**Product**
A six-axis robot arm that prints concrete walls through a mortar nozzle and travels on a covered floor track.

**Who needs it**
- Integrators who build one printing cell at a time for a precast yard.
- They add controller, pump and fence, and sometimes their own print head, so they need standard connections.

**Targets**
- 40 machines a year.
- Payload 150 kg; reach 3.2 m from the swing axis to the wrist.
- Travel along the floor: at least 2.0 m, at 0.8 m/s or more.
- Every arm joint turns at 80°/s or more.
- The nozzle repeats its path within ±3 mm at full reach.
- Everything fixed to the floor fits in 4.0 by 2.0 m.
- Complete machine: 3.5 t at most.

**Connections**
- Tool face to ISO 9409-1-125-6-M10.
- Mortar at up to 40 bar through a DN25 hose, 40 mm outside, with a lever coupling.
- Motor supply up to 480 V; control supply 24 V.
- Compressed air at the elbow by 12 mm hose, with spare places for the integrator's sockets.

**Site**
- +5 to +45 °C, mortar dust, hosed down daily.
- Gear rooms, motors, upper arm and connector box: IP67. The track need only shed spray.
- The nozzle is washed every shift and must return to its height without measuring.

**Safety**
- The arm holds its pose when power fails.
- A trapped person can be freed, one joint at a time, with the drives off.
- Reaching the end of the track at full speed and load does no damage.

**Cost**
- Works cost below €150,000, without controller and pump.

# The design

**Holding 150 kg at 3.2 m**

1. **Link lengths.** The shoulder stands 320 mm ahead of the swing axis, and the lower arm is 1,280 mm. The forearm is 1,592.5 mm with a 200 mm offset, or 1,605 mm across. With the shoulder at its 85° limit, reach is 320 + 1,280 × sin 85° + 1,605 = 3,200 mm.

2. **A gas balancer at the shoulder.** Full reach with payload asks an estimated 12.1 kNm there. A 32 Nm motor at 80% efficiency would need 12,100 / 25.6 = 473:1, and at 3,700 rpm would turn only 47°/s.
   - A coil spring with the force I need (23 to 33 kN over 261 mm) stores about 14 kJ, which takes some 70 kg of wire at 700 MPa.
   - A nitrogen cylinder does it at an estimated 34 kg. At 164 bar on 2,023 mm² it pulls 33 kN; on a 215 mm lever that is 7.1 kNm.
   - In the proof test, at 1.5 × the 350 bar of its bursting disc, each of the sixteen M8 screws at an end carries at most 26 kN, or 700 MPa. Class 12.9 bears 970.

3. **Two motor sizes, cycloidal reducers.** One arc minute of play is 0.93 mm at 3.2 m, so the main axes need reducers of about that class. Motor 2's stronger brake aside, three 32 Nm and three 7 Nm motors share two sets of parts, which serves the cost aim. Rated torque is motor × ratio × 0.8:

| Axis | Needed | Rated / peak | Top speed |
|---|---|---|---|
| 1 swing | accelerate about 3,600 kg m² | 5.2 / 13.0 kNm | 100°/s |
| 2 shoulder | 12.1 − 7.1 = 5.0 kNm | 6.3 / 15.7 kNm | 90°/s |
| 3 elbow | about 4.5 kNm | 5.7 / 12.3 kNm | 90°/s |
| 4 roll | 150 kg up to about 0.65 m off axis | 1.05 / 1.96 kNm | 170°/s |
| 5 bend | 150 kg up to about 0.75 m off axis | 1.18 / 1.96 kNm | 120°/s |
| 6 turn | 150 kg up to 0.40 m off axis | 0.59 / 1.03 kNm | 190°/s |

   The inverters hold the peaks to what the reducers bear. Axis 1's peak reaches 80°/s in about 0.4 s. The reducers' own main bearings carry the overturning moments, shared with a second bearing on axes 4 and 5, so they are ordered to that load.

**Links that leave room for cables**

4. **Lower arm on one side.** A fork round the shoulder would need a second bearing in line, and an arm in the middle would block the elbow's rear end as it swings back. A single hollow arm leaves both hubs open for the harness. Its closed section takes the twist.

5. **Iron round the reducers, aluminium for the long tube.** Base, frame, lower arm, elbow and wrist are ductile iron. The forearm tube is aluminium A356: about 18 kg, against 48 kg in iron.

6. **Wrist motors at the wrist.** Motors behind the elbow would need nested shafts where the cables must run. Two motors of about 6.5 kg out at the wrist cost the elbow some 190 Nm, 3% of its rating.

**A track that lives with mortar**

7. **A welded steel bed.** A mineral-cast bed of the same outline (0.82 × 0.27 × 3.28 m) weighs 1.74 t. The steel beams and cross members weigh 0.68 t. The extra tonne would take the machine past 3.5 t.

8. **Seats cast, not milled.** Milling a 3.28 m bed needs a long-bed machine for every unit. The cost aim decides for 5 mm of steel-filled epoxy, injected between welded strips and an aligned master bar.

9. **Rack, teeth down.** A 50 mm ball screw over 3 m whips at about 750 rpm; even with 40 mm lead, 0.8 m/s needs 1,200. The rack has no such limit, and its teeth point down under a skirt. The drive gives 3.3 kN, or 1.6 m/s² on about 2.1 t.

10. **Length and ends.** Travel of 2,230 mm, 770 mm over the brackets, and 160 mm at each end for bulkhead, spacer, buffer and gap make 3,320 mm. At 1 m/s the loaded carriage brings about 1.05 kJ; a pair of buffers takes 1.26 kJ.

**Mortar, power and air**

11. **Upright nozzle, 240 mm beside the tool axis.** Pipe and hose pass the wrist instead of bending under it. The stainless pipe's thinnest wall is 1.6 mm, in the relief behind the tip's thread: 4 MPa × 24 / 3.2 = 30 MPa, of some 200 at yield. A screw enters a dimple, so the pipe returns to its height. The acetal tip unscrews; clogged at 40 bar, its 4 mm wall sees 15 MPa of some 65.

12. **One harness through the arm.** Cables come through a trough and energy chain to sealed connectors at the base. The harness rises through hollow reducer 1, loops into the lower arm, arches over the elbow, runs on through the forearm, and unplugs at every motor. The air line follows it to the elbow. The mortar hose stays outside, in clamps.

13. **Brakes.** Each motor has a spring-applied brake. Motor 2's gives 60 Nm; those of motors 1 and 3 give 45 Nm, with weaker springs in the same magnet. It is 65 mm long and leaves 21 mm free behind the resolver, so the three motors share housing and shaft. Six buttons at the base release the arm's brakes, one each, only while held, from the cabinet's standing 24 V. A battery unit for that supply, 7 Ah, comes with the machine. The track's brake has a hand lever that springs back.

**Making 40 a year**

- Arm castings: sand moulds, with 3 mm of stock on machined faces. Printed core packs give frame, elbow, wrist and tilt housing without draft.
- Gears: hobbed 16MnCr5, case-hardened, bores ground.
- Motors: sawn aluminium extrusions, bored for bought stators.
- Pins, motor shafts and cylinder parts: turned; motor shafts, idler pin, liner and pull rod are then ground.
- Track covers: 2 mm sheet, laser-cut and bent.
- Bed: sawn box sections, welded. Deck: flame-cut, welded, stress-relieved, then milled on top.
- Nozzle body: laser-sintered PA12.
- Bought: reducers, stators, brakes, resolvers, bearings, seals, rails, rack, track drive, chain and connectors.

**Assembly and service**

1. Weld the bed, cast its seats, level and anchor it; fit rails and rack.
2. Add skirts, buffers, brackets, hoods, deck, drive and tow frame.
3. Bolt on base, reducer 1 and frame; then lower arm and the uncharged balancer.
4. Fit elbow and forearm. Lay the harness, then thread the pre-built wrist over its end.
5. Seal the connector box, close the covers, fill with oil and charge the balancer.
6. Zero each axis at its gauge seats; fit the nozzle.

The runner blocks are greased from nipples outside the covers.

**Check against the brief**

- Payload and reach: met by calculation for 150 kg at the wrist, at 3,200 mm: at +5 °C the balancer gives only 6.8 kNm, and the shoulder needs 5.3 of its rated 6.3. With the load's centre 0.4 m ahead of the wrist axis, shoulder and elbow need 5.9 and about 5.1 kNm of 6.3 and 5.7. That is too close on estimated weights: both moments must be worked out from the drawn pieces before release.
- Travel and speed: met, 2,230 mm at 1.0 m/s; slowest joint 90°/s.
- Path within ±3 mm: to be tested.
- Floor space: met, 3.36 by 1.72 m. The moving hose cover overhangs the far end by 0.97 m at full travel, and the hose loop lies outside.
- Mass: to be tested on the scales. The budget is 3.0 t (arm 1.3 t, the rest 1.7 t), but the pieces as drawn add up to nearer 3.4 t, which leaves little: the sum must be settled before release, and the 50 mm deck lightened if it passes 3.5 t.
- Tool face, hose, supplies, air and spare sockets: met. Six M10 on 125 mm; DN25 lever coupling on 40 mm hose; connector poles for 500 V or more; 12 mm air hose; five round and two square places at the elbow.
- IP67 and temperature: to be tested. Covers and open base only shed spray. The harness enters the motor cup through a grommet alone; the gaps between its wires must be sealed there first.
- Nozzle height after washing: met by the dimple, in which the screw has under 0.5 mm of play.
- Holding pose: met for shoulder and elbow, even without gas. Brake 2 then gives 60 × 245 = 14.7 kNm, plus friction, against up to 12.7; one of 45 Nm would give only 11.0. Brake 3 gives 9.9 against about 5.1. The wrist's brakes must hold up to 5.6 Nm each, to be checked against their rating. The pressure gauge shows the loss of gas.
- Freeing a person: not fully met, even with the battery unit fitted in the cabinet. The buttons then free the six arm joints in a power cut too: a brake takes at most 1 A, so 7 Ah last for hours. But a freed shoulder or elbow drops under its load: a sling point, and how to use it, must be added. The lever frees the track without current; its end stands beside the deck's edge, 0.5 m above the floor. Pushing the carriage takes an estimated 0.6 kN (rails 0.2, drive 1 Nm × 16 / 0.05 m = 0.3, chain and hose 0.1), which is work for two people.
- End of track: missed so far. The buffers take the energy if the drive is cut, but no switch cuts it yet, and the jolt may overload the swing reducer when the arm is stretched out sideways. Switches ahead of the buffers must cut the drive, and the jolt must be worked out; the switches' lead and longer buffers could share the 230 mm of travel beyond 2.0 m. The model below has neither, and that holds up its release.
- Cost: not costed. Shared motors, sand castings and epoxy seats serve it. Quotes and shop hours must be added up, against €150,000 and for the 40 a year, which aren't shown either.

Open until the integrators confirm their controller's limits:
- The dampers of axes 2 and 3 stop only a slow overrun, about 110 J. At full reach and 90°/s the payload alone brings 1.5 kJ, so the controller needs safety-rated limits that let both axes near the dampers only slowly.
- The hose coupling meets the wrist before axes 5 and 6 reach their limits, so the controller must narrow them, to ranges still to be worked out.
A trade-off I accept:
- The cable loop across axis 5 will wear first.

design.py (build123d, millimetres) builds the pieces and their assembly, and ends with product, the parts list, where each made piece names the folder of its shop programs. Its other words: bodies: what moves as one, the first standing still; joins: how the copies of a body hold; joints: a tree, each at 0 in the pose drawn; stops: copies that meet at the end of a range; loops: pins that close a linkage; couples: gears, screws, belts and cables; cables: drawn only; order: each copy with the way it comes from, and how far; show: about six seconds of the product at work; stands: false if it is held, hung or bolted down; mounted: what a wall, door or bench holds; yearly: how many are made in a year; spec: the ratings, loads, sizes and flows of such a product; drives: what moves each axis; tools: tool points with their payload; harnesses: wires and cables with their ends, holds and runs, cut to length. Part 1 of 6:

FILE: design.py
"""Concrete printing robot: a six-axis arm (150 kg, 3.2 m) with a mortar nozzle, on a covered floor track."""

import math
from collections import defaultdict, namedtuple
from functools import cache
from types import SimpleNamespace as Sizes

from build123d import *


# ---------------------------------------------------------------- axes
DECK_Z = 600
SHOULDER_X, SHOULDER_Z = 320, 780
LOWER_ARM = 1280
ELBOW_OFFSET = 200
FOREARM = 1592.5
FLANGE_X = 200
POSE = {1: -61, 2: 0, 3: 45, 4: 0, 5: 45, 6: 20}
LIMITS = {1: (-170, 170), 2: (-65, 85), 3: (-180, 70), 4: (-300, 300), 5: (-130, 130), 6: (-360, 360)}
SPEEDS = {1: 100, 2: 90, 3: 90, 4: 170, 5: 120, 6: 190}

# Each link's frame: x forward, y to the left, z up when all axes are at zero.
FLOOR = Location()
CARRIAGE = Pos(0, 0, DECK_Z)
FRAME = CARRIAGE * Rot(0, 0, POSE[1])
LOWER = FRAME * Pos(SHOULDER_X, 0, SHOULDER_Z) * Rot(0, POSE[2], 0)
ELBOW = LOWER * Pos(0, 0, LOWER_ARM) * Rot(0, POSE[3], 0)
FORE = ELBOW * Pos(0, 0, ELBOW_OFFSET) * Rot(POSE[4], 0, 0)
WRIST = FORE * Pos(FOREARM, 0, 0)
TILT = WRIST * Rot(0, POSE[5], 0)
TOOL = TILT * Pos(FLANGE_X, 0, 0) * Rot(POSE[6], 0, 0) * Rot(0, -90, 0)  # z into the flange, x toward the nozzle

# ---------------------------------------------------------------- shop sizes
STOCK = 3  # on cast faces that are machined
LEAD = 0.5  # lead-in chamfer
SLIP = 0.1  # play of a spigot, off the shaft
WIDE_SLIP = 0.15  # the same, in a large bore
CLOSE = 0.04  # the same, where it centres a motor, a reducer or a link (g6 in H7)
TIGHT, SNUG = 0.04, 0.02  # interference of a press fit; of a keyed hub or a bearing's seat
PITCH = {3: 0.5, 4: 0.7, 5: 0.8, 6: 1, 8: 1.25, 10: 1.5, 12: 1.75, 14: 2, 16: 2, 20: 2.5, 24: 3}
CLEAR = {3: 3.4, 4: 4.5, 5: 5.5, 6: 6.6, 8: 9, 10: 11, 12: 13.5, 14: 15.5, 16: 17.5, 20: 22, 24: 25}
HEAD = {3: 5.5, 4: 7, 5: 8.5, 6: 10, 8: 13, 10: 16, 12: 18, 14: 21, 16: 24}  # ISO 4762
HEX_KEY = {3: 2.5, 4: 3, 5: 4, 6: 5, 8: 6, 10: 8, 12: 10, 14: 12, 16: 14}
COUNTERBORE = {4: 8, 5: 10, 6: 11, 8: 15, 10: 18, 12: 20, 14: 23, 16: 26, 24: 48}
FIXTURE_HOLE = 8.5  # a casting is screwed to the machine's plate through these
REAM = 0.5  # a reamed hole is drilled so much under
PLUG_L = 12  # thread of the M20 plugs and caps
GASKET_T, GASKET_GAP = 1, 0.8  # rubber sheet, free and squeezed
GLANDS = {2: (1.5, 2.65), 3: (2.5, 4.15)}  # an O-ring's cord: depth and width of its groove
ORING_LEAD, ORING_STRETCH = 20, 0.02  # degrees of a bore's lead-in, which is one cord long; a ring on a spigot is bought so much smaller than its groove
BACK_UP_T, BACK_UP_ROOM, BACK_UP_SCARF = 1.4, 1.5, 22  # ISO 3601-4 T2: a back-up ring, what it adds to the groove's width, and the angle of its cut
BONDED_SEAL = (6.7, 10, 1)  # under the M6 heads that shut an oil room
DRILL_POINT = 0.3  # length of a 118 degree point, in diameters
DOWEL_L = {6: 12, 8: 16, 10: 20, 12: 24, 16: 50}  # half in each piece; round ones are ISO 2338
# Where a spigot or a round dowel centres two pieces, the pin that clocks them has a diamond head (lands of DIN 6321 C), which leaves their distance free
DIAMOND_LAND, DIAMOND_FLANK, DIAMOND_PLAY = {6: 1, 8: 1.6, 10: 2.5, 12: 2.5, 16: 3.5}, 30, 0.08

# Machined features. A plane's normal points out of the metal, toward the tool.
Bore = namedtuple("Bore", "plane d height fit seal", defaults=[False, None])  # plane: its floor; seal: the O-ring that enters it
FaceGroove = namedtuple("FaceGroove", "plane bore d height")  # plane: its floor
Undercut = namedtuple("Undercut", "plane bore d height")  # a circlip's groove; plane: its lower flank
Pocket = namedtuple("Pocket", "plane w h height radius", defaults=[12])  # plane: its floor
Holes = namedtuple("Holes", "plane at d depth kind")  # plane: their mouth; kind: drill, flat, tap, tap through, ream, pin (reamed to its end)
Turned = namedtuple("Turned", "outside inside", defaults=[()])  # (diameter, z) corners, z rising
Bent = namedtuple("Bent", "path t length holes", defaults=[()])  # path: the section's middle line (x, z); length along y
Gear = namedtuple("Gear", "module teeth width bore key")
ORing = namedtuple("ORing", "d cord z backed", defaults=[0])  # in a groove of a spigot of diameter d; backed: the side of its back-up ring along z, away from the pressure
CUT = Mode.SUBTRACT
CENTRE = [(0, 0)]


def level(z, x=0, y=0, out=1, turn=0):
    return Plane((x, y, z), (math.cos(math.radians(turn)), math.sin(math.radians(turn)), 0), (0, 0, out))


def side(y, x=0, z=0, out=-1):
    return Plane((x, y, z), (1, 0, 0), (0, out, 0))


def front(x, y=0, z=0, out=1):
    return Plane((x, y, z), (0, 1, 0), (out, 0, 0))


def polar(r, angle):
    return r * math.cos(math.radians(angle)), r * math.sin(math.radians(angle))


def radial(plane, r, angle=0):
    """The face of a round of radius r about the plane's normal."""
    return Plane(plane.location * Rot(0, 0, angle) * front(r).location)


def ring(d, count, start=0):
    return [polar(d / 2, start + 360 * k / count) for k in range(count)]


def grid(xs, ys):
    return [(x, y) for x in xs for y in ys]


def both(size):
    return -size, size


def symmetric(half):
    return half + [(-x, y) for x, y in half[::-1]]


def flipped(at):
    """The same places, seen from the other side."""
    return [(x, -y) for x, y in at]


def stepped(start, *steps):
    """Corners of a row of cylinders, each given as (diameter, z of its end)."""
    ends = [start, *(z for _, z in steps)]
    return [corner for (d, z), before in zip(steps, ends) for corner in ((d, before), (d, z))]


def clearance(plane, at, size, depth):
    return Holes(plane, at, CLEAR[size], depth, "drill")


def tapped(plane, at, size, depth, through=False):
    return Holes(plane, at, size, depth, "tap through" if through else "tap")


def spotface(seat, at, size, height):
    return Holes(seat.offset(height), at, COUNTERBORE[size], height, "flat")


def plug_seat(seat, d):
    """The flat on which a plug's sealing ring bears."""
    return Holes(seat.offset(STOCK + 1), CENTRE, d, STOCK + 1, "flat")


def oil_port(seat, depth):
    """The thread of an M10 plug, and the way on to the oil room."""
    return [tapped(seat, CENTRE, 10, PLUG_L + 1), Holes(seat, CENTRE, OIL_WAY, depth, "drill")]


def dowelled(face, at, d):
    return Holes(face, at, d, DOWEL_L[d] / 2 + 1, "pin")


def gauge_seat(plane):
    """Each axis has one on both its links; a gauge with two pins enters both at the axis's zero"""
    return Holes(plane.offset(1), CENTRE, 6, 7, "pin")


def gland(seal):
    """Root diameter, start and width of an O-ring's groove."""
    depth, width = GLANDS[seal.cord]
    return seal.d - 2 * depth, seal.z - width / 2, width


def backed_gland(seal):
    """The same groove twice, the second moved over by the back-up ring's room."""
    return [gland(seal), gland(seal._replace(z=seal.z + seal.backed * BACK_UP_ROOM))]


def face_gland(face, seal):
    bore, (depth, width) = seal[0], GLANDS[seal[1]]
    return FaceGroove(face.offset(-depth), bore, bore + 2 * width, depth)


def flare(seal):
    """How much wider, a side."""
    return round(seal.cord * math.tan(math.radians(ORING_LEAD)), 2)


def flared(corners, low=None, high=None):
    """A turned bore, with lead-ins for the O-rings that enter its low and its high end."""
    (d0, z0), *between, (d1, z1) = corners
    start = [(d0 + 2 * flare(low), z0), (d0, z0 + low.cord)] if low else [(d0, z0)]
    end = [(d1, z1 - high.cord), (d1 + 2 * flare(high), z1)] if high else [(d1, z1)]
    return start + between + end


def circlip_groove(plane, bore, t):
    """DIN 472."""
    return Undercut(plane, bore, bore + 3, t + 0.15)


def tap_drill(size):
    return {8: 6.8, 12: 10.2}.get(size, size - PITCH[size])


def core_d(holes):
    return tap_drill(holes.d) if holes.kind.startswith("tap") else round(holes.d - REAM * (holes.kind in ("ream", "pin")), 2)


def drilled_depth(holes):
    return holes.depth + {"tap": 3 * PITCH.get(holes.d, 0), "ream": 2}.get(holes.kind, 0)


# ---------------------------------------------------------------- motors
# z = 0 is the mounting face; the shaft points to -z. Bearings and seals: bore, outside, width.
# shrink: the stator's oversize; it drops into its housing at 160 C. At 100 C 0.07 and 0.05 of it are left, which hold over 500 and 100 Nm.
# Power and resolver have a socket each; pins: U, V, W, earth and the brake's two.
LARGE = Sizes(
    name="Large", square=190, corner=36, flange=24, pilot=130, bolt=10, bolt_circle=215, flats=180, diagonal=192,
    stator=(96, 160, 138), shrink=0.22, bore_end=179, wall_end=201, end=305, room=156, lid=55, lid_bevel=22, lid_seat=17, screw=6, screw_circle=181,
    shaft=28, shaft_length=70, key=(8, 7, 26), rotor_seat=42, front=(35, 72, 17), rear=(25, 52, 15), seal=(35, 50, 7),
    brake=(20, 122, 65), brake_key=(6, 6, 16), brake_circle=106, brake_screw=6, lead_r=70,
    power=Sizes(at=(-18, 236), d=24, barrel=22, plug="M23 6"), signal=Sizes(at=(26, 218), d=16, barrel=14, plug="M12 8"), pins=(1, 2, 6, 3, 4, 5),
    torque=32, amps=15, brake_amps=1, wire="AWG14", brake_wire="AWG20", grams=Sizes(stator=11500, rotor=5200, brake=4300),
)
SMALL = Sizes(
    name="Small", square=110, corner=8, flange=16, pilot=70, bolt=8, bolt_circle=130, flats=110, diagonal=113,
    stator=(56, 94, 66), shrink=0.14, bore_end=97, wall_end=111, end=172, room=94, lid=14, lid_bevel=4, lid_seat=7, screw=4, screw_circle=107,
    shaft=16, shaft_length=35, key=(5, 5, 15), rotor_seat=25, front=(20, 42, 12), rear=(15, 32, 9), seal=(20, 30, 5),
    brake=(14, 68, 30), brake_key=(5, 5, 15), brake_circle=59, brake_screw=4, lead_r=41,
    power=Sizes(at=(-6, 132), d=24, barrel=0, plug="Mini-Fit 2x4"), signal=Sizes(at=(15, 120), d=16, barrel=0, plug="Micro-Fit 2x4"), pins=(1, 5, 2, 3, 4, 8),
    torque=7, amps=4.8, brake_amps=0.5, wire="AWG20", brake_wire="AWG22", grams=Sizes(stator=1900, rotor=850, brake=600),
)
MOTOR_PILOT, MOTOR_SPIGOT, STATOR_GAP = 7, 3, 5
LARGE.oring, SMALL.oring = (ORing(m.pilot, 2, -3.8) for m in (LARGE, SMALL))
LARGE.face_seal = (164, 2)  # between flange and housing, inside the screws
# The rear bearing slides in its seat, clear of the shoulder. A wave spring, 3.5 high when free, preloads both bearings with 140 N (large) or 90 N (small).
REAR_FLOAT, WAVE_GAP, WAVE_T, WAVE_PRESS = 0.5, 2, 0.5, 0.3
DRAW_THREAD, DRAW_SINK = tapped(level(-LARGE.shaft_length, out=-1), CENTRE, 10, 22), 20  # DIN 332 D M10; a bolt draws the input gear against the shaft's shoulder
SHAFT_SHOULDER = -MOTOR_PILOT - 2
BRAKE_HUB_L = 17  # the hub is keyed to the shaft, and ends 1 short of the brake's back
RESOLVER = (12, 37, 16)
HOLDER_T, LID_WALL = 10, 6
LEAD_HOLE, LEAD_ANGLE = 10, -65

# ---------------------------------------------------------------- cycloidal reducers
# z = 0 is the motor side of the case's flange, z = face the output face.
# pin: place and size of the dowel in the output face. peak: the most that it bears at starts and stops, in Nm.
R1 = Sizes(flange=500, t=30, circle=470, bolts=16, bolt=12, body=440, back=45, top=55, carrier=390, face=73, input=110, hollow=86, pin=([(170, 0)], 12), peak=17500,
           out=[polar(170, a) for a in (65, 35, 50, 172, 184, *range(214, 311, 12))], out_bolt=16, through=False, ratio=51, grams=(36000, 62000, 8000))
R2 = Sizes(flange=426, t=28, circle=400, bolts=24, bolt=12, body=370, back=50, top=55, carrier=330, face=68, input=46, hollow=0, pin=([(140, 0)], 12), peak=17500,
           out=ring(280, 18, 10), out_bolt=16, through=False, ratio=245, grams=(25000, 57000, 1000))
R3 = Sizes(flange=325, t=25, circle=300, bolts=16, bolt=12, body=275, back=45, top=50, carrier=240, face=63, input=45, hollow=0, pin=([(-100, 0)], 10), peak=12250,
           out=ring(200, 15), out_bolt=12, through=False, ratio=221, grams=(18000, 36000, 3000))
R4 = Sizes(flange=190, t=18, circle=174, bolts=10, bolt=8, body=158, back=8, top=52, carrier=135, face=60, input=50, hollow=34, pin=([(52, 0)], 8), peak=1960,
           out=ring(104, 10, 18), out_bolt=10, through=True, ratio=141, grams=(3900, 6200, 1200))
R5 = Sizes(**{**vars(R4), "input": 30, "hollow": 0, "grams": (3900, 6900, 400)})
R6 = Sizes(flange=160, t=15, circle=144, bolts=12, bolt=6, body=116, back=12, top=30, carrier=96, face=38, input=28, hollow=0, pin=([(42, 0)], 6), peak=1030,
           out=ring(64, 12), out_bolt=8, through=False, ratio=105, grams=(2200, 2600, 150))
for reducer in (R1, R2, R3, R4, R5):
    reducer.holes = ring(reducer.circle, reducer.bolts, 180 / reducer.bolts)
R6.holes = [polar(R6.circle / 2, a + b) for a in range(0, 360, 90) for b in (-16, 0, 16)]
for reducer, z in ((R1, -31), (R2, -20), (R3, -20), (R4, 32), (R5, 32), (R6, -6)):
    reducer.oring = ORing(reducer.body, 3, z)
R1.tube_seal, R4.tube_seal = (80, 100, 10), (32, 42, 7)  # in the centre gear, round the cable tube
R1.face_seal, R1.upper_oring, R1.port_z = (379, 2), ORing(R1.body, 3, -7), -19  # its oil leaves between the case's two O-rings
R1.gear_z, R4.gear_z = 42, -30  # where the centre gear's teeth start
R4.recess = (86, 9)  # centres the roll shaft
R4.face_seal = R5.face_seal = (118, 2)  # round the screws, whose holes run through from the oil side
OIL_WAY = 6
EFFICIENCY, OVERLOAD = 0.8, 2.5

# ---------------------------------------------------------------- spur gears
BACKLASH = 0.12
ROOT_CORNER = 0.35  # left by the hob, in modules
SWING_PINION = Gear(3, 20, 30, LARGE.shaft, LARGE.key)
SWING_GEAR = Gear(3, 80, 30, 0, None)
WRIST_PINION = Gear(2, 20, 18, SMALL.shaft, SMALL.key)
WRIST_GEAR = Gear(2, 30, 18, SMALL.shaft, SMALL.key)
IDLER = Gear(2, 84, 18, 0, None)
ROLL_GEAR = Gear(2, 40, 18, 0, None)


def centres(a, b):
    return a.module * (a.teeth + b.teeth) / 2


# ---------------------------------------------------------------- base
BASE_L, BASE_W, FOOT_Z, RELIEF_Z, SKIRT_Z, DRUM_Z, BASE_TOP = 820, 720, 55, 18, 170, 240, 272
R1_Z, BASE_ROOF, BASE_RIM = 205, 160, 278
BASE_CLAMP = level(BASE_ROOF, -255, out=-1)
BASE_BOLTS = [(sx * x, sy * y) for sx, sy in grid(both(1), both(1)) for x, y in ((360, 245), (285, 310))]
FOOT_AT, FOOT_ANGLE = (322, 277), 41
BOX_X, BOX_W, BOX_Z, BOX_OPENING = -430, 330, 128, (280, 166)  # connector box
STOP_BLOCK, STOP_SEAT, STOP_SCREWS = (110, 60, 40), level(BASE_TOP, -345), grid(both(34), [0])
STOP_BLOCK_HOLES = [clearance(level(STOP_BLOCK[2]), STOP_SCREWS, 16, STOP_BLOCK[2] + 1)]
BOX_FACE = front(BOX_X, z=BOX_Z, out=-1)
BOX_FACING = Pocket(BOX_FACE, BOX_W + 30, 2 * (BOX_Z - RELIEF_Z) + 2, STOCK + 1, 1)
BOX_SCREWS = grid(both(152), both(32)) + grid(range(-152, 153, 76), both(95))
BOX_GASKET_T, BOX_GASKET_GAP = 2, 1.6  # free and squeezed
BOX_BACK, BOX_WALL = -292, 12  # a wall shuts the box off from the open middle of the base
BOX_GLANDS = [Holes(front(BOX_BACK, y, 104, out=-1), CENTRE, d, BOX_WALL + 1, "flat") for y, d in ((0, 40), (-50, 25))]  # harness and air line
# The harness's wires are spread in a sleeve in that wall, and sealing resin is injected between them
POTTING_BORE, POTTING_L, POTTING_COLLAR, BUNDLE_D = 35, 18, 6, 24
POTTING_SLEEVE = Turned(stepped(-POTTING_L, (BOX_GLANDS[0].d - SLIP, 0), (46, POTTING_COLLAR)), stepped(-POTTING_L, (POTTING_BORE, POTTING_COLLAR)))
BASE_PLUG = side(-280, z=200)
BASE_DRAIN = Holes(Plane((0, -266, 196), (1, 0, 0), (0, -46, 196 - R1_Z - R1.port_z)), CENTRE, OIL_WAY, 50, "drill")
WELL_DRAINS = Holes(level(BASE_ROOF, out=-1), ring(R1.flange + 10, 2, 45), 10, R1_Z - BASE_ROOF + 8, "drill")  # wash water runs out of the well round reducer 1
BASE_DOWELS = [(s * FOOT_AT[0], s * FOOT_AT[1]) for s in both(1)]
BASE_FIXTURE = Holes(level(80), grid(both(30), both(318)), FIXTURE_HOLE, 66, "drill")
BASE_CUTS = [
    *[Pocket(level(0, sx * FOOT_AT[0], sy * FOOT_AT[1], out=-1), 176, 164, STOCK + 1) for sx, sy in grid(both(1), both(1))],
    Pocket(STOP_SEAT, 126, 80, STOCK + 1),
    BOX_FACING,
    Pocket(level(BASE_PLUG.origin.Z - 25, y=BASE_PLUG.origin.Y - 12), 70, 24, 70, 11),  # its wall is the drain plug's seat
    Bore(level(BASE_TOP), 562, STOCK + 1),
    Bore(level(R1_Z), R1.flange + 6, BASE_TOP - R1_Z),
    Bore(level(R1_Z - R1.back - 3), R1.body, R1.back + 3, True, R1.oring),
    tapped(level(R1_Z), R1.holes, R1.bolt, 24),
    spotface(level(FOOT_Z), BASE_BOLTS, 24, STOCK + 1),
]
BASE_HOLES = [
    clearance(level(FOOT_Z), BASE_BOLTS, 24, FOOT_Z + 2),
    tapped(BOX_FACE, BOX_SCREWS, 6, 14),
    tapped(STOP_SEAT, STOP_SCREWS, 16, 32),
    tapped(BASE_PLUG, CENTRE, 20, PLUG_L + 2),
    BASE_DRAIN,
    WELL_DRAINS,
    tapped(BASE_CLAMP, CENTRE, 10, 16),
    Holes(level(0, out=-1), grid(*map(both, FOOT_AT)), 16, FOOT_Z + STOCK + 1, "ream"),
    gauge_seat(radial(level(BASE_TOP - 12), 279, 40)),
    *BOX_GLANDS,
]

# ---------------------------------------------------------------- balancer
# A nitrogen spring: the gas in front of the piston, and in the jacket round the liner, pulls the rod in.
# Filled to 115 bar, with 50 ml of oil for its seals, it pulls 23 kN; at +85 degrees 33 kN (164 bar), and 232 bar in a fast stroke at 50 C.
# It is built for GAS_BAR, at which its disc bursts (working pressure is two thirds of that at most), and proved with oil at 1.5 times that.
# z = 0 is the trunnions' axis; the rod leaves toward +z.
BALANCER_Y, BALANCER_SLOPE, TRUNNION_REACH = -141, 22, 560
EAR_R, EAR_ANGLE, EAR_Y = 228, 200, -185
EAR = polar(EAR_R, EAR_ANGLE)
TRUNNION = tuple(round(a + b) for a, b in zip((SHOULDER_X, SHOULDER_Z), polar(TRUNNION_REACH, 180 + BALANCER_SLOPE)))
PULL = Vector(SHOULDER_X + EAR[0] - TRUNNION[0], 0, SHOULDER_Z + EAR[1] - TRUNNION[1])
BALANCER = FRAME * Plane((TRUNNION[0], BALANCER_Y, TRUNNION[1]), (0, 1, 0), PULL).location
BARREL_D, BARREL_BORE, BARREL_SEAT, BARREL_BACK, BARREL_FRONT, BARREL_FLAT = 130, 97, 100, -184, 220, 58
LINER_BORE, LINER_WALL, LINER_BACK, LINER_FRONT = 60, 5, BARREL_BACK + 14, BARREL_FRONT - 18
LINER_MOUTH, LINER_END = LINER_BORE + 3, LINER_FRONT - 0.5
HEAD_FRONT, HEAD_SCREWS, GAS_BAR = BARREL_FRONT + 22, ring(115, 16, 180 / 16), 350
ROD_D, ROD_THREAD, ROD_STUD, ROD_SEAL, GUIDE_L = 32, 24, 28, (32, 42, 8), 24
WIPER, WIPER_NOSE = (32, 42, 5), 3  # keeps grit and water off the rod seal; the room between the two is packed with grease
STROKE = (-3, 300)  # axis 2's damper would be flat at 292, so the piston is never its stop
PISTON_Z, PISTON_T = LINER_FRONT - 6 - STROKE[1], 50  # its front face
EYE_D, EYE_T, EYE_BEARING = 84, 40, (40, 62, 28)
EYE_RING_W, EYE_CIRCLIP = 22, (EYE_BEARING[1], 2)  # GE40, ISO 12240-1: the outer ring is narrower than the inner
ROD_LENGTH = 355
EYE_NECK = PULL.length - ROD_LENGTH - PISTON_Z
TRUNNION_D, TRUNNION_COLLAR, BLOCK_H, BLOCK_T, BLOCK_L, BLOCK_SCREWS = 40, 12, 40, 40, 130, grid(both(46), [0])
BLOCK_Y = [BALANCER_Y + y for y in both(BARREL_FLAT + TRUNNION_COLLAR + 0.5 + BLOCK_T / 2)]
SHEAR_SLEEVE = (16.5, 20, 16)
CAP_SEALS, HEAD_SEAL = [ORing(BARREL_SEAT, 3, BARREL_BACK + 8, -1), ORing(LINER_BORE, 3, LINER_BACK + 6.5, 1)], ORing(BARREL_SEAT, 3, LINER_FRONT + 7, 1)
CAP_GROOVES = [cut for seal in CAP_SEALS for cut in backed_gland(seal)]
BARREL = Turned(stepped(BARREL_BACK, (BARREL_D, BARREL_FRONT)), flared(stepped(BARREL_BACK, (BARREL_SEAT, LINER_BACK + 2), (BARREL_BORE, LINER_FRONT - 2), (BARREL_SEAT, BARREL_FRONT)), CAP_SEALS[0], HEAD_SEAL))
BARREL_CUTS = [Bore(front(s * BARREL_FLAT, out=s), 54.2, BARREL_D / 2 - BARREL_FLAT + 0.5) for s in both(1)]
BARREL_HOLES = [tapped(end, HEAD_SCREWS, 8, 20) for end in (level(BARREL_FRONT), level(BARREL_BACK, out=-1))]
# Both ends have a 15 degree lead-in for the seals; the ports lie in the wide mouth, where no seal touches.
LINER = Turned(stepped(LINER_BACK, (LINER_BORE + 2 * LINER_WALL, LINER_END)),
               [(LINER_BORE + 2, LINER_BACK), (LINER_BORE, LINER_BACK + 3.7), (LINER_BORE, LINER_FRONT - 18), (LINER_MOUTH, LINER_FRONT - 12.4), (LINER_MOUTH, LINER_END)])
LINER_PORTS = [Holes(front(s * (LINER_BORE / 2 + LINER_WALL), z=LINER_FRONT - 9, out=s), CENTRE, 5, LINER_WALL + 2, "drill") for s in both(1)]
CAP_BACK = level(BARREL_BACK - 22, out=-1)
CAP = Turned(stepped(BARREL_BACK - 22, (BARREL_D, BARREL_BACK), (BARREL_SEAT - SLIP, LINER_BACK), (LINER_BORE - SLIP, PISTON_Z - PISTON_T + STROKE[0])))
CAP_PORTS = {"Fill valve": polar(41, -30), "Pressure gauge": polar(41, -90), "Burst plug": polar(41, -150), "Breather": (0, 0)}  # the middle one vents the room behind the piston
CAP_HOLES = [clearance(CAP_BACK, HEAD_SCREWS, 8, 23), tapped(CAP_BACK, list(CAP_PORTS.values()), 8, 11), Holes(CAP_BACK, list(CAP_PORTS.values()), 5, 50, "drill")]
WIPER_Z = HEAD_FRONT + WIPER_NOSE - WIPER[2]
CYLINDER_HEAD = Turned(stepped(LINER_FRONT, (BARREL_SEAT - SLIP, BARREL_FRONT), (BARREL_D, HEAD_FRONT), (56, HEAD_FRONT + WIPER_NOSE)),
                       stepped(LINER_FRONT, (ROD_SEAL[1], LINER_FRONT + GUIDE_L + ROD_SEAL[2]), (ROD_D + 0.2, WIPER_Z), (WIPER[1], HEAD_FRONT + WIPER_NOSE)))
CYLINDER_HEAD_HOLES = [clearance(level(HEAD_FRONT), HEAD_SCREWS, 8, 23)]
GUIDE = Turned(stepped(-6, (LINER_MOUTH - SLIP, 0), (ROD_SEAL[1] + 2 * TIGHT, GUIDE_L)), stepped(-6, (ROD_D + TIGHT, GUIDE_L)))
PISTON = Turned(stepped(-PISTON_T, (LINER_BORE - 0.4, -3), (LINER_BORE - 4, 0)))
PISTON_HOLES = [tapped(Plane.XY, CENTRE, ROD_THREAD, ROD_STUD + 1), Holes(level(-PISTON_T, out=-1), ring(36, 2), 6, 6, "drill")]  # the thread is blind, so no gas creeps along it; two for a pin spanner
PISTON_SEAL, GUIDE_BAND = (50, LINER_BORE + 0.6, 5), (57, LINER_BORE - CLOSE, 5)
PISTON_RINGS = [("Piston seal", PISTON_SEAL, -22), ("Piston seal", PISTON_SEAL, -34), ("Guide band", GUIDE_BAND, -12), ("Guide band", GUIDE_BAND, -45)]
ROD = Turned(stepped(-ROD_STUD, (ROD_THREAD, 0), (ROD_D - 0.08, ROD_LENGTH), (ROD_THREAD, ROD_LENGTH + ROD_STUD)))
THREAD_RELIEF = (19.6, 5)
EYE_CUTS = [Bore(level(-EYE_T / 2 - 0.5), 55, EYE_T + 0.5), Bore(level(-EYE_RING_W / 2), EYE_BEARING[1] - TIGHT, (EYE_T + EYE_RING_W) / 2, True),
            circlip_groove(level(EYE_RING_W / 2), *EYE_CIRCLIP), Pocket(front(EYE_NECK), 70, 64, STOCK + 1)]
EYE_HOLES = [tapped(front(EYE_NECK), CENTRE, ROD_THREAD, ROD_STUD + 2)]
TRUNNION_PIN = Turned(stepped(0, (54, TRUNNION_COLLAR), (TRUNNION_D - 0.1, TRUNNION_COLLAR + BLOCK_T)))
TRUNNION_BUSH = (TRUNNION_D, 44, 30)
# The nut clamps eye bearing, spacer and block against the pin's head.
EAR_NUT, EAR_SPACER_Z = (EAR_Y - BALANCER_Y + z for z in both(EYE_BEARING[2] / 2))
EAR_PIN = Turned(stepped(EAR_NUT + 1 - ROD_STUD, (ROD_THREAD, EAR_NUT + 1), (EYE_BEARING[0] - SNUG, 1 - BLOCK_T / 2), (TRUNNION_BUSH[1] - SNUG, BLOCK_T / 2), (56, BLOCK_T / 2 + 6)))
EAR_PIN_HOLES = [Holes(level(BLOCK_T / 2 + 6), ring(30, 2), 6, 6, "drill")]  # for a pin spanner
EAR_SPACER = Turned(stepped(EAR_SPACER_Z, (46, EAR_SPACER_Z + 2), (52, -BLOCK_T / 2)), stepped(EAR_SPACER_Z, (EYE_BEARING[0] + SLIP, -BLOCK_T / 2)))
EAR_BLOCK = side(EAR_Y, *EAR).location * Rot(0, 0, EAR_ANGLE - 90)
EAR_SEAT = Plane(EAR_BLOCK * side(-BLOCK_H, out=1).location)
EAR_PAD, EAR_FACING = (BLOCK_L + 6, BLOCK_T + 3), (BLOCK_L + 10, BLOCK_T + 8)
BLOCK_CUTS = [Bore(level(-BLOCK_T / 2 - 0.5), TRUNNION_BUSH[1], BLOCK_T + 0.5, True), Pocket(side(-BLOCK_H), BLOCK_L + 24, BLOCK_T + 24, STOCK + 1)]


def sleeve_seats(face):
    """A sleeve round each screw of a pillow block takes the balancer's pull."""
    return Holes(face, BLOCK_SCREWS, SHEAR_SLEEVE[1], SHEAR_SLEEVE[2] / 2 + 0.5, "drill")


BLOCK_HOLES = [clearance(side(5, out=1), BLOCK_SCREWS, 16, BLOCK_H + 6), sleeve_seats(side(-BLOCK_H))]

# ---------------------------------------------------------------- dampers of axes 2 and 3
DAMPER, DAMPER_STUD, OVERRUN = (44, 30), 16, 1.5  # they are met so many degrees past the working range
STOPS = {n: (LIMITS[n][0] - OVERRUN, LIMITS[n][1] + OVERRUN) for n in (2, 3)}
LUG2_ANGLE, LUG2_R, LUG2_Y = 35, 250, -145
LUG3, LUG3_Y, LUG3_R = 40, -187, 215
# Where the lower arm strikes: with its back, and with a lug in front of its hub.
STRIKES = [front(-183.3, BLOCK_Y[0], 260, out=-1), Plane(Rot(0, -LUG2_ANGLE, 0) * level(0, LUG2_R, LUG2_Y, out=-1).location)]
DAMPER2_SEATS = [Plane(Pos(SHOULDER_X, 0, SHOULDER_Z) * Rot(0, angle, 0) * face.location * level(DAMPER[1], out=-1).location) for angle, face in zip(STOPS[2], STRIKES)]
DAMPER3_SEATS = [front(s * LUG3, LUG3_Y, LOWER_ARM - LUG3_R, out=s) for s in both(1)]
ELBOW_PADS = [Plane(Rot(0, -angle, 0) * Pos(0, 0, -LOWER_ARM) * seat.offset(DAMPER[1]).location) for angle, seat in zip(STOPS[3], DAMPER3_SEATS)]

# ---------------------------------------------------------------- turning frame
TABLE_R, TABLE_Z, TABLE_FLOOR = 280, 275, 308
TABLE_SECTION = [(36, TABLE_Z - STOCK), (277, TABLE_Z - STOCK), (279, 288), (266, 296), (268, 312), (TABLE_R, 326), (TABLE_R, 368), (258, 400), (195, 416),
                 (195, 403), (250, 389), (267, 364), (267, 330), (246, TABLE_FLOOR + 2), (36, TABLE_FLOOR + 2)]
MOTOR1_ANGLE, MOTOR1_Z = 120, 315
MOTOR1 = level(MOTOR1_Z, *polar(centres(SWING_PINION, SWING_GEAR), MOTOR1_ANGLE), turn=MOTOR1_ANGLE - 90)
RING_R, RING_Y, R2_Y, MOTOR2_Y = 255, -90, -40, 50
RING_SECTION = [(30, -MOTOR2_Y - STOCK), (132, -MOTOR2_Y - STOCK), (140, -36), (198, -34), (206, 4), (248, 12), (RING_R, 22), (RING_R, 80), (248, -RING_Y), (226, -RING_Y),
                (220, 82), (218, STOCK - R2_Y), (R2.body / 2 - STOCK, STOCK - R2_Y), (R2.body / 2 - STOCK, -18), (30, -18)]
COLUMN = [(70, 300), (255, 300), (275, 385), (352, 395), (420, 520), (528, 640), (SHOULDER_X, SHOULDER_Z), (70, 790)]
COLUMN_RIB = [(250, 340), (275, 385), (352, 395), (420, 520), (528, 640), (506, 650), (400, 534), (338, 418), (250, 408)]
STOP_PIN_AT, STOP_PIN_D, STOP_SOCKET, STOP_BOSS = level(384, 322, out=-1), 50, 55, 88
STOP_PIN_SCREW = radial(STOP_PIN_AT.offset(-22), STOP_BOSS / 2, -90)
FORK_PADS = [(190, 380), (-120, 380)]
FORK_PAD_Y = -298
LOCK_HOLE = side(-92, 205, 500)
SHOULDER = side(0, SHOULDER_X, SHOULDER_Z)
MOTOR2 = Plane((SHOULDER_X, MOTOR2_Y, SHOULDER_Z), (-1, 0, 0), (0, 1, 0))
BLOCK_SEATS = [level(TRUNNION[1] - BLOCK_H, TRUNNION[0], y) for y in BLOCK_Y]
CABLE_TUBE = (80, 3, 165)
FRAME_PLUGS = [side(33, SHOULDER_X, SHOULDER_Z + z, out=1) for z in both(162)]
TABLE_CLAMP, OIL_PORT = level(TABLE_FLOOR + 2, 0, -90), level(TABLE_FLOOR, -80, -40)
OIL_SEAT = plug_seat(OIL_PORT, 24)
TABLE_DRAINS = [Holes(radial(level(TABLE_FLOOR + 1), 269, MOTOR1_ANGLE + angle), CENTRE, 8, 28, "drill") for angle in both(40)]  # wash water runs out of the dish
FRAME_FIXTURE = Holes(level(TABLE_FLOOR + 2), [tuple(pad.origin)[:2] for pad in (TABLE_CLAMP, OIL_PORT)], FIXTURE_HOLE, 42, "drill")
FRAME_CUTS = [
    Bore(level(TABLE_Z, out=-1), 564, STOCK + 1),
    Bore(level(R1_Z + R1.face, out=-1), R1.carrier, R1_Z + R1.face - TABLE_Z, True),
    Bore(level(TABLE_Z), CABLE_TUBE[0], TABLE_FLOOR + 2 - TABLE_Z, True),
    Pocket(MOTOR1, 198, 198, STOCK + 1),
    Bore(MOTOR1.offset(-8), LARGE.pilot, 8, True, LARGE.oring),
    Bore(MOTOR1.offset(-40), 76, 32),
    tapped(MOTOR1, ring(LARGE.bolt_circle, 4, 45), LARGE.bolt, 20),
    spotface(level(TABLE_FLOOR), R1.out, R1.out_bolt, 3),
    Bore(SHOULDER.offset(-R2_Y), R2.flange + 6, STOCK + 1),
    Bore(SHOULDER.offset(-R2_Y - R2.back - 3), R2.body, R2.back + 3, True, R2.oring),
    tapped(SHOULDER.offset(-R2_Y), R2.holes, R2.bolt, 26),
    Bore(MOTOR2, 274, STOCK + 1),
    Bore(MOTOR2.offset(-8), LARGE.pilot, 8, True, LARGE.oring),
    tapped(MOTOR2, ring(LARGE.bolt_circle, 4, 45), LARGE.bolt, 20),
    *[Pocket(seat, 160, 64, STOCK + 1) for seat in BLOCK_SEATS],
    *[plug_seat(plug, 32) for plug in FRAME_PLUGS],
]
CHEEK_CLAMP, CHEEK_TURN = level(455, -88, BLOCK_Y[0]), -25
FRAME_HOLES = [
    clearance(level(TABLE_FLOOR), R1.out, R1.out_bolt, 31),
    *[holes for seat in BLOCK_SEATS for holes in (tapped(seat, BLOCK_SCREWS, 16, 32), sleeve_seats(seat))],
    Holes(STOP_PIN_AT, CENTRE, STOP_PIN_D, STOP_SOCKET, "drill"),
    tapped(STOP_PIN_SCREW, CENTRE, 10, (STOP_BOSS - STOP_PIN_D) / 2 + 1, True),
    dowelled(level(R1_Z + R1.face, out=-1), *R1.pin),
    gauge_seat(radial(level(TABLE_Z + 7), 278, 40)),
    gauge_seat(radial(SHOULDER.offset(60), RING_R)),
    tapped(side(FORK_PAD_Y), FORK_PADS, 20, 26),
    tapped(LOCK_HOLE, CENTRE, 20, 26),
    *[tapped(seat, CENTRE, 12, DAMPER_STUD + 2) for seat in DAMPER2_SEATS],
    *[tapped(pad, CENTRE, 10, 16) for pad in (TABLE_CLAMP, CHEEK_CLAMP, OIL_PORT)],
    *TABLE_DRAINS,
    *[tapped(plug, CENTRE, 20, 20, True) for plug in FRAME_PLUGS],
]
# The pin is soft and has no notch at its root: in an overrun it bends, takes up about 5 kJ, and is replaced.
STOP_PIN = Turned([(STOP_PIN_D - SLIP, -STOP_SOCKET), (STOP_PIN_D - SLIP, 62), (38, 137)])
STOP_PIN_DIMPLE = Holes(radial(level(-22), STOP_PIN_D / 2, -90), CENTRE, 10.5, 2, "drill")

# ---------------------------------------------------------------- lower arm
HUB2_R, HUB3_R, ARM_WALL = 192, 150, 11
HUB2_Y, HUB3_Y = -105, -235
HUB2_FLOOR, HUB3_FLOOR = -136, -264
HUB2_OPENING, HUB3_OPENING = 320, 236
# Sections: z, back x, front x, outer y, inner y.
ARM_ROWS = [(-HUB2_R, 0, 0, -222, -160), (0, -HUB2_R, HUB2_R, -292, -152), (180, -186, 172, -362, -116), (370, -180, 140, -398, -110), (680, -186, 108, -430, -138),
            (910, -172, 102, -450, -196), (1080, -156, 114, -455, -234), (LOWER_ARM, -HUB3_R, HUB3_R, -405, -250), (LOWER_ARM + HUB3_R, 0, 0, -335, -256)]
ARM_FACET, ARM_EDGE_R, ARM_DRAFT = (36, 58), 12, 0.03
HOSE_CLAMPS = [side(-399, -88, 450), side(-449, -85, 1010)]
ARM_BOSSES = [side(-371, -8, 245), side(-388, -8, 330), side(-452, -20, 1045)]
ARM_BACKING = 12  # of iron behind each tapped pad, cast as a boss on the inside of the wall
ARM_NOTCH = side(-448, 80, 1076)  # a small flat in the edge, below the upper opening
ARM_FIXTURE = [Holes(side(HUB2_FLOOR - 2), ring(100, 4), FIXTURE_HOLE, 28, "drill"), Holes(side(HUB3_FLOOR - 2, z=LOWER_ARM), ring(70, 4), FIXTURE_HOLE, 26, "drill")]
HUB_CLAMPS = [side(HUB2_FLOOR - 2, z=50), side(HUB3_FLOOR - 2, z=LOWER_ARM - 35)]
HUB2_CUTS = [
    Bore(side(HUB2_Y, out=1), 380, STOCK + 1),
    Bore(side(HUB2_Y - 3, out=1), R2.carrier, 3, True),
    spotface(side(HUB2_FLOOR), R2.out, R2.out_bolt, 3),
]
HUB3_CUTS = [
    Bore(side(HUB3_Y, z=LOWER_ARM, out=1), 290, STOCK + 1),
    Bore(side(HUB3_Y - 3, z=LOWER_ARM, out=1), R3.carrier, 3, True),
    spotface(side(HUB3_FLOOR, z=LOWER_ARM), R3.out, R3.out_bolt, 3),
]
ARM_PADS = [Holes(pad.offset(12), CENTRE, 46 if pad in ARM_BOSSES else 26, 12, "flat") for pad in [*ARM_BOSSES, *HOSE_CLAMPS, ARM_NOTCH]]
ARM_HOLES = [
    clearance(side(HUB2_FLOOR), R2.out, R2.out_bolt, 29),
    clearance(side(HUB3_FLOOR, z=LOWER_ARM), R3.out, R3.out_bolt, 27),
    tapped(EAR_SEAT, BLOCK_SCREWS, 16, 38, True),
    sleeve_seats(EAR_SEAT),
    dowelled(side(HUB2_Y - 3, out=1), *R2.pin),
    dowelled(side(HUB3_Y - 3, z=LOWER_ARM, out=1), *R3.pin),
    gauge_seat(radial(side(HUB2_Y - 15), 182)),
    gauge_seat(radial(side(HUB3_Y - 10, z=LOWER_ARM), 139, 180)),
    *[tapped(seat, CENTRE, 12, DAMPER_STUD + 2) for seat in DAMPER3_SEATS],
    *[tapped(pad, CENTRE, 10, 16) for pad in HUB_CLAMPS],
    *[tapped(pad, CENTRE, 10, ARM_BACKING + 2, True) for pad in ARM_BOSSES + HOSE_CLAMPS],
]

# ---------------------------------------------------------------- elbow housing and axis 4
R3_Y, MOTOR3_Y = -175, 100
HOUSING_BACK, HOUSING_FRONT, HOUSING_WALL, SEAL_X = -195, 257, 11, 229
# Sections: x, width, bottom z, top z, corner radius.
HOUSING_ROWS = [(HOUSING_BACK - STOCK, 300, 50, 350, 146), (-130, 290, 35, 346, 110), (0, 270, 20, 338, 80), (120, 256, 35, 328, 80), (200, 240, 72, 320, 105), (HOUSING_FRONT + STOCK, 228, 86, 314, 111)]
DRUM_SECTION = [(0, -MOTOR3_Y - STOCK), (126, -MOTOR3_Y - STOCK), (128, 85), (168, 118), (180, 135), (180, 205), (176, 212), (170, 212), (168, STOCK - R3_Y), (0, STOCK - R3_Y)]
DRUM_ROOM = [(0, -MOTOR3_Y - 10), (32, -MOTOR3_Y - 10), (32, -72), (104, -72), (115, -60), (116, 95), (R3.body / 2 - STOCK, 120), (R3.body / 2 - STOCK, 190), (0, 190)]
# Bearing and seal go into the open nose first. The roll shaft slides through both, and a cone leads it into the seal's lip
R4_X, ROLL_BEARING, ROLL_SEAL, LIP_CONE, BEARING_FLOAT = -164, (130, 180, 24), (150, 190, 15), (143, 8), 1
ROLL_BEARING_X, SEAL_MOUTH = SEAL_X - LIP_CONE[1] - BEARING_FLOAT - ROLL_BEARING[2], SEAL_X + ROLL_SEAL[2] + 1
INPUT_ENDS = {2: R2_Y - MOTOR2_Y - 15, 3: R3_Y - MOTOR3_Y - 15}  # tips of the input gears, from their motors' faces
# A bearing in a hub on four cast spokes steadies the long input gear just before reducer 3
STEADY, STEADY_SEAT, STEADY_HUB, STEADY_DEPTH, SPOKE = (45, 75, 16), side(-99), 98, 23, (268, 14, 22)
STEADY_CIRCLIP = (STEADY[1], 2.5)
MOTOR3 = Plane((0, MOTOR3_Y, 0), (0, 0, 1), (0, 1, 0))
BACK_FACE = front(HOUSING_BACK, z=ELBOW_OFFSET, out=-1)
CUP_SCREWS = [polar(122, a) for a in range(-50, 231, 40)]
CUP_D, CUP_BORE, CUP_FLOOR, CUP_H, CUP_PILOT, CUP_SPIGOT = 300, 274, 15, 160, 220, 9
CUP_SEAL = ORing(CUP_PILOT, 2, -4.5)
ROLL_PORT_ANGLES = (55, -35)
ROLL_PORTS = [radial(front(HOUSING_BACK + 15.5, z=ELBOW_OFFSET), 162, angle) for angle in ROLL_PORT_ANGLES]  # the gear room is filled and drained here
ROLL_PORT_SEATS = [plug_seat(port, 24) for port in ROLL_PORTS]
MOTOR4_AT = (0, -centres(WRIST_GEAR, ROLL_GEAR))
MOTOR4 = level(CUP_FLOOR, *MOTOR4_AT)
ROLL_TUBE = (32, 2, 115)
TOP_PAD = level(346, 70)
PLATE_PAD = level(-140, 20, 30, out=-1)
HOUSING_PLUG = front(-138, 20, -10, out=-1)
HOUSING_FIXTURE = Holes(BACK_FACE.offset(-2), [polar(160, a) for a in (0, -90, -150)], FIXTURE_HOLE, 20, "drill")  # in three lugs
HOUSING_CUTS = [
    Bore(side(R3_Y), R3.flange + 6, STOCK + 1),
    Bore(side(R3_Y + R3.back + 3), R3.body, R3.back + 3, True, R3.oring),
    tapped(side(R3_Y), R3.holes, R3.bolt, 28),
    Bore(STEADY_SEAT, STEADY[1] - SNUG, STEADY_DEPTH, True),
    circlip_groove(STEADY_SEAT.offset(STEADY[2]), *STEADY_CIRCLIP),
    Pocket(MOTOR3, 198, 198, STOCK + 1),
    Bore(MOTOR3.offset(-8), LARGE.pilot, 8, True, LARGE.oring),
    tapped(MOTOR3, ring(LARGE.bolt_circle, 4, 45), LARGE.bolt, 19),
    Bore(BACK_FACE, 312, STOCK + 1),
    Bore(BACK_FACE.offset(-22), CUP_PILOT, 22, True, CUP_SEAL),
    Bore(front(R4_X + R4.t, z=ELBOW_OFFSET, out=-1), R4.flange + 4, R4_X + R4.t - HOUSING_BACK - 22),
    Bore(front(R4_X + R4.t + 28, z=ELBOW_OFFSET, out=-1), R4.body, 28, True, R4.oring),
    tapped(front(R4_X + R4.t, z=ELBOW_OFFSET, out=-1), R4.holes, R4.bolt, 15),
    tapped(BACK_FACE, CUP_SCREWS, 8, 18),
    plug_seat(HOUSING_PLUG, 32),
    *ROLL_PORT_SEATS,
    Bore(front(HOUSING_FRONT, z=ELBOW_OFFSET), 240, STOCK + 1),
    Bore(front(SEAL_MOUTH, z=ELBOW_OFFSET), 198, HOUSING_FRONT - SEAL_MOUTH),
    Bore(front(SEAL_X, z=ELBOW_OFFSET), ROLL_SEAL[1], SEAL_MOUTH - SEAL_X, True),
    Bore(front(ROLL_BEARING_X, z=ELBOW_OFFSET), ROLL_BEARING[1] - SNUG, SEAL_X - ROLL_BEARING_X, True),
]
HOUSING_HOLES = [
    tapped(TOP_PAD, grid([0], both(30)), 8, 13),
    tapped(PLATE_PAD, grid([0], both(25)), 8, 15),
    tapped(HOUSING_PLUG, CENTRE, 20, 26, True),
    *[holes for port in ROLL_PORTS for holes in oil_port(port, 54)],
    gauge_seat(radial(side(R3_Y + 25), 180, 180)),
    gauge_seat(radial(front(HOUSING_FRONT - 7, z=ELBOW_OFFSET), 116, 18)),
]
COVER_SCREWS = ring(287, 8)
CUP_ENTRY = Plane((*polar(CUP_D / 2, 15), 135), (0, 0, 1), (*polar(1, 15), 0))
CUP_CLAMP = side(CUP_BORE / 2 - 0.4, z=50)
CUP_CUTS = [Bore(MOTOR4.offset(-CUP_FLOOR - 0.5), SMALL.pilot, CUP_FLOOR + 0.5, True, SMALL.oring)]
CUP_HOLES = [
    clearance(level(CUP_FLOOR), CUP_SCREWS, 8, CUP_FLOOR + 1),
    tapped(MOTOR4, ring(SMALL.bolt_circle, 4, 45), SMALL.bolt, CUP_FLOOR + 3, True),
    tapped(level(CUP_H), COVER_SCREWS, 6, 14),
    Holes(CUP_ENTRY, CENTRE, 25, 15, "drill"),
    tapped(side(CUP_D / 2, z=50, out=1), CENTRE, 10, 14, True),
]
COVER_H, COVER_SEAT, COVER_BORE = 68, 34, 268  # the bore leaves a wall of 4 behind the screws' scallops
COVER_SECTION = [(COVER_BORE / 2, -STOCK), (CUP_D / 2, -STOCK), (148, 50), (140, 63), (126, COVER_H), (0, COVER_H), (0, COVER_H - 7), (122, COVER_H - 7), (COVER_BORE / 2 - 3, 52)]
COVER_CUTS = [spotface(level(COVER_SEAT), COVER_SCREWS, 8, COVER_H - COVER_SEAT)]
COVER_HOLES = [clearance(level(COVER_SEAT), COVER_SCREWS, 6, COVER_SEAT + 1)]

# ---------------------------------------------------------------- forearm
TUBE_X, TUBE_END, TUBE_WALL, ROLL_FLANGE = 273, 1130, 14, 14

TUBE_L = TUBE_END - TUBE_X
TUBE_SCREWS, WRIST_SCREWS = ring(176, 10), ring(170, 10, 18)
TUBE_PILOT, WRIST_PILOT, PILOT_L = 150, 125, 9
TUBE_SEAL, WRIST_SEAL = ORing(TUBE_PILOT, 2, TUBE_X + PILOT_L / 2), ORing(WRIST_PILOT, 2, TUBE_L + PILOT_L / 2)
TUBE_DOWEL, WRIST_DOWEL = [(0, 88)], [(85, 0)]
TUBE_ROWS = [(92, 75), (91, 300), (83, 570), (72, 750), (70, TUBE_L - 36)]  # radius, z
ROLL_FACE = R4_X + R4.face
ROLL_SPIGOT_SEAL = ORing(R4.recess[0], 2, ROLL_FACE - 4)  # keeps the oil in the screws' holes out of the cable way
ROLL_SHAFT = Turned([*stepped(ROLL_FACE + 1 - R4.recess[1], (R4.recess[0] - CLOSE, ROLL_FACE), (127, ROLL_BEARING_X - 8), (ROLL_BEARING[0] - CLOSE, SEAL_X - LIP_CONE[1])), (LIP_CONE[0], SEAL_X - LIP_CONE[1]),
                     *stepped(SEAL_X, (ROLL_SEAL[0], TUBE_X - ROLL_FLANGE), (204, TUBE_X), (TUBE_PILOT - CLOSE, TUBE_X + PILOT_L))])
ROLL_SHAFT_BORE = 70
ROLL_SHAFT_DOWEL, TUBE_END_DOWEL = dowelled(level(TUBE_X), TUBE_DOWEL, 8), dowelled(level(TUBE_L), WRIST_DOWEL, 10)
ROLL_SHAFT_HOLES = [clearance(level(TUBE_X), TUBE_SCREWS, 10, ROLL_FLANGE + 1), tapped(level(ROLL_FACE, out=-1), R4.out, R4.out_bolt, 18),
                    dowelled(level(ROLL_FACE, out=-1), *R4.pin), ROLL_SHAFT_DOWEL, gauge_seat(radial(level(TUBE_X - ROLL_FLANGE / 2), 102, 18))]
TUBE_CLAMP = front(55.5, z=TUBE_L - 70, out=-1)
TUBE_HOLES = [tapped(level(0, out=-1), TUBE_SCREWS, 10, 24), clearance(level(TUBE_L), WRIST_SCREWS, 12, 31), tapped(front(71, z=TUBE_CLAMP.origin.Z), CENTRE, 10, 16, True),
              dowelled(level(0, out=-1), flipped(TUBE_DOWEL), 8), TUBE_END_DOWEL]
TUBE_BOSS = Plane((*polar(88, 180), 285), (0, 0, 1), (-1, 0, 0))
TUBE_CUTS = [Holes(TUBE_BOSS.offset(5), CENTRE, 44, 5, "flat"), tapped(TUBE_BOSS, CENTRE, 12, 13, True)]

# ---------------------------------------------------------------- wrist, about the wrist centre
WRIST_BACK, WRIST_R, FORK_GAP, GEAR_SIDE, CABLE_SIDE = TUBE_END - FOREARM, 118, 88, -150, 120
IDLER_X = -centres(IDLER, WRIST_GEAR)
MOTOR5_X = IDLER_X - centres(WRIST_PINION, IDLER)
R5_Y, MOTOR5_PLATE_T, MOTOR5_PLATE_D = -140, 12, 170
MOTOR5_PLATE_SEAL = ORing(MOTOR5_PLATE_D, 2, 3)
JOURNAL_SEAL = (130, 150, 7.5)  # flush with the fork, before the bearing of the cable side
WRIST_NOSE = (140, 26)  # reach and height of the sighting lug on that side
# Sections: x, right y, left y, height, corner radius.
WRIST_ROWS = [(WRIST_BACK - STOCK, -98, 98, 196, 94), (-438, -98, 98, 196, 94), (-410, -99, 99, 198, 94), (-365, -122, 108, 212, 70), (-310, -146, 116, 226, 40), (-240, -146, 116, 230, 26)]
COVER_BACK_X, COVER_BACK_R, COVER_RIM = -222, 106, 20
TIE_BAR = front(-305, 108, -44)
PLATE5_SCREWS = ring(150, 4)
GEAR_COVER_SCREWS = [*(polar(107, a) for a in (0, *both(24), *both(48), *both(64), *both(82))), *((x, s * (107 + x * 0.05)) for x in range(-196, 0, 35) for s in both(1)), *((COVER_BACK_X + u, v) for u, v in (polar(96, a) for a in range(90, 271, 45)))]
CABLE_COVER_SCREWS = [*(polar(107, a) for a in (-90, -30, 30, 90)), *((COVER_BACK_X + u, v) for u, v in (polar(96, a) for a in (90, 150, 210, 270)))]
WRIST_COVER_H, WRIST_COVER_SEAT = {"gear": 45, "cable": 48}, 8
# Sections of a cover, outside and inside: height, inset from the cheek's outline. The gear cover rises to a ridge.
WRIST_COVER_ROWS = {"gear": ([(12, 1), (27, 12), (31, 24), (WRIST_COVER_H["gear"], 77)], [(24, COVER_RIM + 3), (37, 77)]),
                    "cable": ([(12, 1), (36, 15), (44, 18), (WRIST_COVER_H["cable"], 25)], [(40, COVER_RIM + 3)])}
WRIST_CUTS = [
    Pocket(side(GEAR_SIDE, -108), 480, 260, STOCK + 1),
    Bore(side(R5_Y + R5.t), R5.flange + 3, R5_Y + R5.t - GEAR_SIDE),
    Bore(side(-FORK_GAP + 1), R5.body, -FORK_GAP + 1 - R5_Y - R5.t, True, R5.oring),
    tapped(side(R5_Y + R5.t), R5.holes, R5.bolt, 15),
    Bore(side(GEAR_SIDE + MOTOR5_PLATE_T, MOTOR5_X), MOTOR5_PLATE_D, MOTOR5_PLATE_T, True, MOTOR5_PLATE_SEAL),
    Pocket(side(GEAR_SIDE + MOTOR5_PLATE_T + 28, MOTOR5_X), 116, 116, 28, 11),
    tapped(side(GEAR_SIDE + MOTOR5_PLATE_T, MOTOR5_X), PLATE5_SCREWS, 6, 14),
    Holes(side(GEAR_SIDE, IDLER_X), CENTRE, 16, 26, "ream"),
    tapped(side(GEAR_SIDE), GEAR_COVER_SCREWS, 6, 14),
    Pocket(side(CABLE_SIDE, -108, out=1), 480, 260, STOCK + 1),
    Bore(side(CABLE_SIDE - ROLL_BEARING[2], out=1), ROLL_BEARING[1] - TIGHT, ROLL_BEARING[2], True),
    Bore(side(FORK_GAP - 1, out=1), JOURNAL_SEAL[1], CABLE_SIDE - ROLL_BEARING[2] - FORK_GAP + 1, True),
    tapped(side(CABLE_SIDE, out=1), CABLE_COVER_SCREWS, 6, 14),
    Bore(front(WRIST_BACK, out=-1), 206, STOCK + 1),
    Bore(front(WRIST_BACK + PILOT_L + 2, out=-1), WRIST_PILOT, PILOT_L + 2, True, WRIST_SEAL),
]
WRIST_HOLES = [tapped(front(WRIST_BACK, out=-1), WRIST_SCREWS, 12, 24), dowelled(front(WRIST_BACK, out=-1), WRIST_DOWEL, 10), gauge_seat(level(WRIST_R, y=FORK_GAP + 7))]
MOTOR5_PLATE = Turned(stepped(0, (MOTOR5_PLATE_D - SLIP, MOTOR5_PLATE_T)), flared(stepped(0, (SMALL.pilot, MOTOR5_PLATE_T)), SMALL.oring))
MOTOR5_PLATE_CUTS = [spotface(level(5), PLATE5_SCREWS, 6, 7)]
MOTOR5_PLATE_HOLES = [clearance(level(5), PLATE5_SCREWS, 6, 6), tapped(level(MOTOR5_PLATE_T), ring(SMALL.bolt_circle, 4, 45), SMALL.bolt, MOTOR5_PLATE_T, True)]
IDLER_PIN = Turned(stepped(-24, (16 + 0.03, 0), (26, 6), (SMALL.front[0] + 0.01, 22)))
IDLER_GROOVE, IDLER_CLIP_T = (19, 6 + SMALL.front[2], 1.3), 1.2  # DIN 471, 20: it holds the idler's bearing against the collar
IDLER_BORE = stepped(0, (36, 3), (SMALL.front[1] - SNUG, IDLER.width))
GEAR_PLUG, LEVEL_SEAT, LEVEL_SCREWS = level(30, 40, -62), level(37), ring(92, 3)  # three screws shut the holes at which the oil's level is checked
COVER_DIMPLES = Holes(level(WRIST_COVER_H["gear"]), grid((IDLER_X + 40, IDLER_X - 40, MOTOR5_X - 31), [0]), 6, 2, "drill")
TILT_SIZE, TILT_TAIL, TILT_SIDE, MOTOR6_X, MOUNT_H = 152, -108, 82, 95, 30
JOURNAL_SCREWS = ring(113, 6, 30)
TILT_CUTS = [
    Bore(front(MOTOR6_X + 3), 176, STOCK + 1),
    Bore(front(MOTOR6_X), R6.flange, 3, True),
    Pocket(front(MOTOR6_X - 26), SMALL.square + 4, SMALL.square + 4, 26, 11),  # clears the corners of the motor's flange
    tapped(front(MOTOR6_X), R6.holes, R6.bolt, 13),
    Bore(side(-TILT_SIDE), 156, STOCK + 1),
    Bore(side(R5_Y + R5.face), R5.carrier, TILT_SIDE + R5_Y + R5.face, True),
    *[tapped(side(R5_Y + R5.face), [at for at in R5.out if (abs(at[1]) < 50) == through], R5.out_bolt, depth, through) for depth, through in ((28, True), (18, False))],
    Bore(side(TILT_SIDE, out=1), 156, STOCK + 1),
    Bore(side(TILT_SIDE - 2, out=1), ROLL_BEARING[0] + SNUG + SLIP, 2, True),
    tapped(side(TILT_SIDE - 2, out=1), JOURNAL_SCREWS, 6, 13),
]
TILT_HOLES = [dowelled(side(R5_Y + R5.face), *R5.pin), gauge_seat(level(74.5, y=25))]
JOURNAL_L, JOURNAL_BORE = CABLE_SIDE - TILT_SIDE + 2, 96
JOURNAL = Turned(stepped(0, (ROLL_BEARING[0] + SNUG, JOURNAL_L), (143, JOURNAL_L + 5)), stepped(0, (JOURNAL_BORE, JOURNAL_L + 5)))
# The cable of motor 6 comes in a loop round the axis to a carrier under one of the journal's screws
CARRIER_W, CARRIER_H, CARRIER_TIE = 16, 18, 42
CABLE_CARRIER = Bent([(-9, 1), (14, 1), (14, CARRIER_H - 1), (CARRIER_TIE + 4, CARRIER_H - 1)], 2, CARRIER_W,
                     [clearance(level(2, y=CARRIER_W / 2), CENTRE, 6, 3), Holes(level(CARRIER_H, CARRIER_TIE - 8, CARRIER_W / 2), CENTRE, 7, 3, "drill")])
JOURNAL_HOLES = [clearance(level(JOURNAL_L + 5), JOURNAL_SCREWS, 6, JOURNAL_L + 6)]
MOUNT = Turned(stepped(0, (R6.flange - CLOSE, MOUNT_H)), flared(stepped(0, (SMALL.pilot, MOUNT_H - R6.back - 2), (R6.body, MOUNT_H)), SMALL.oring, R6.oring))
MOUNT_PORT_ANGLE = 60
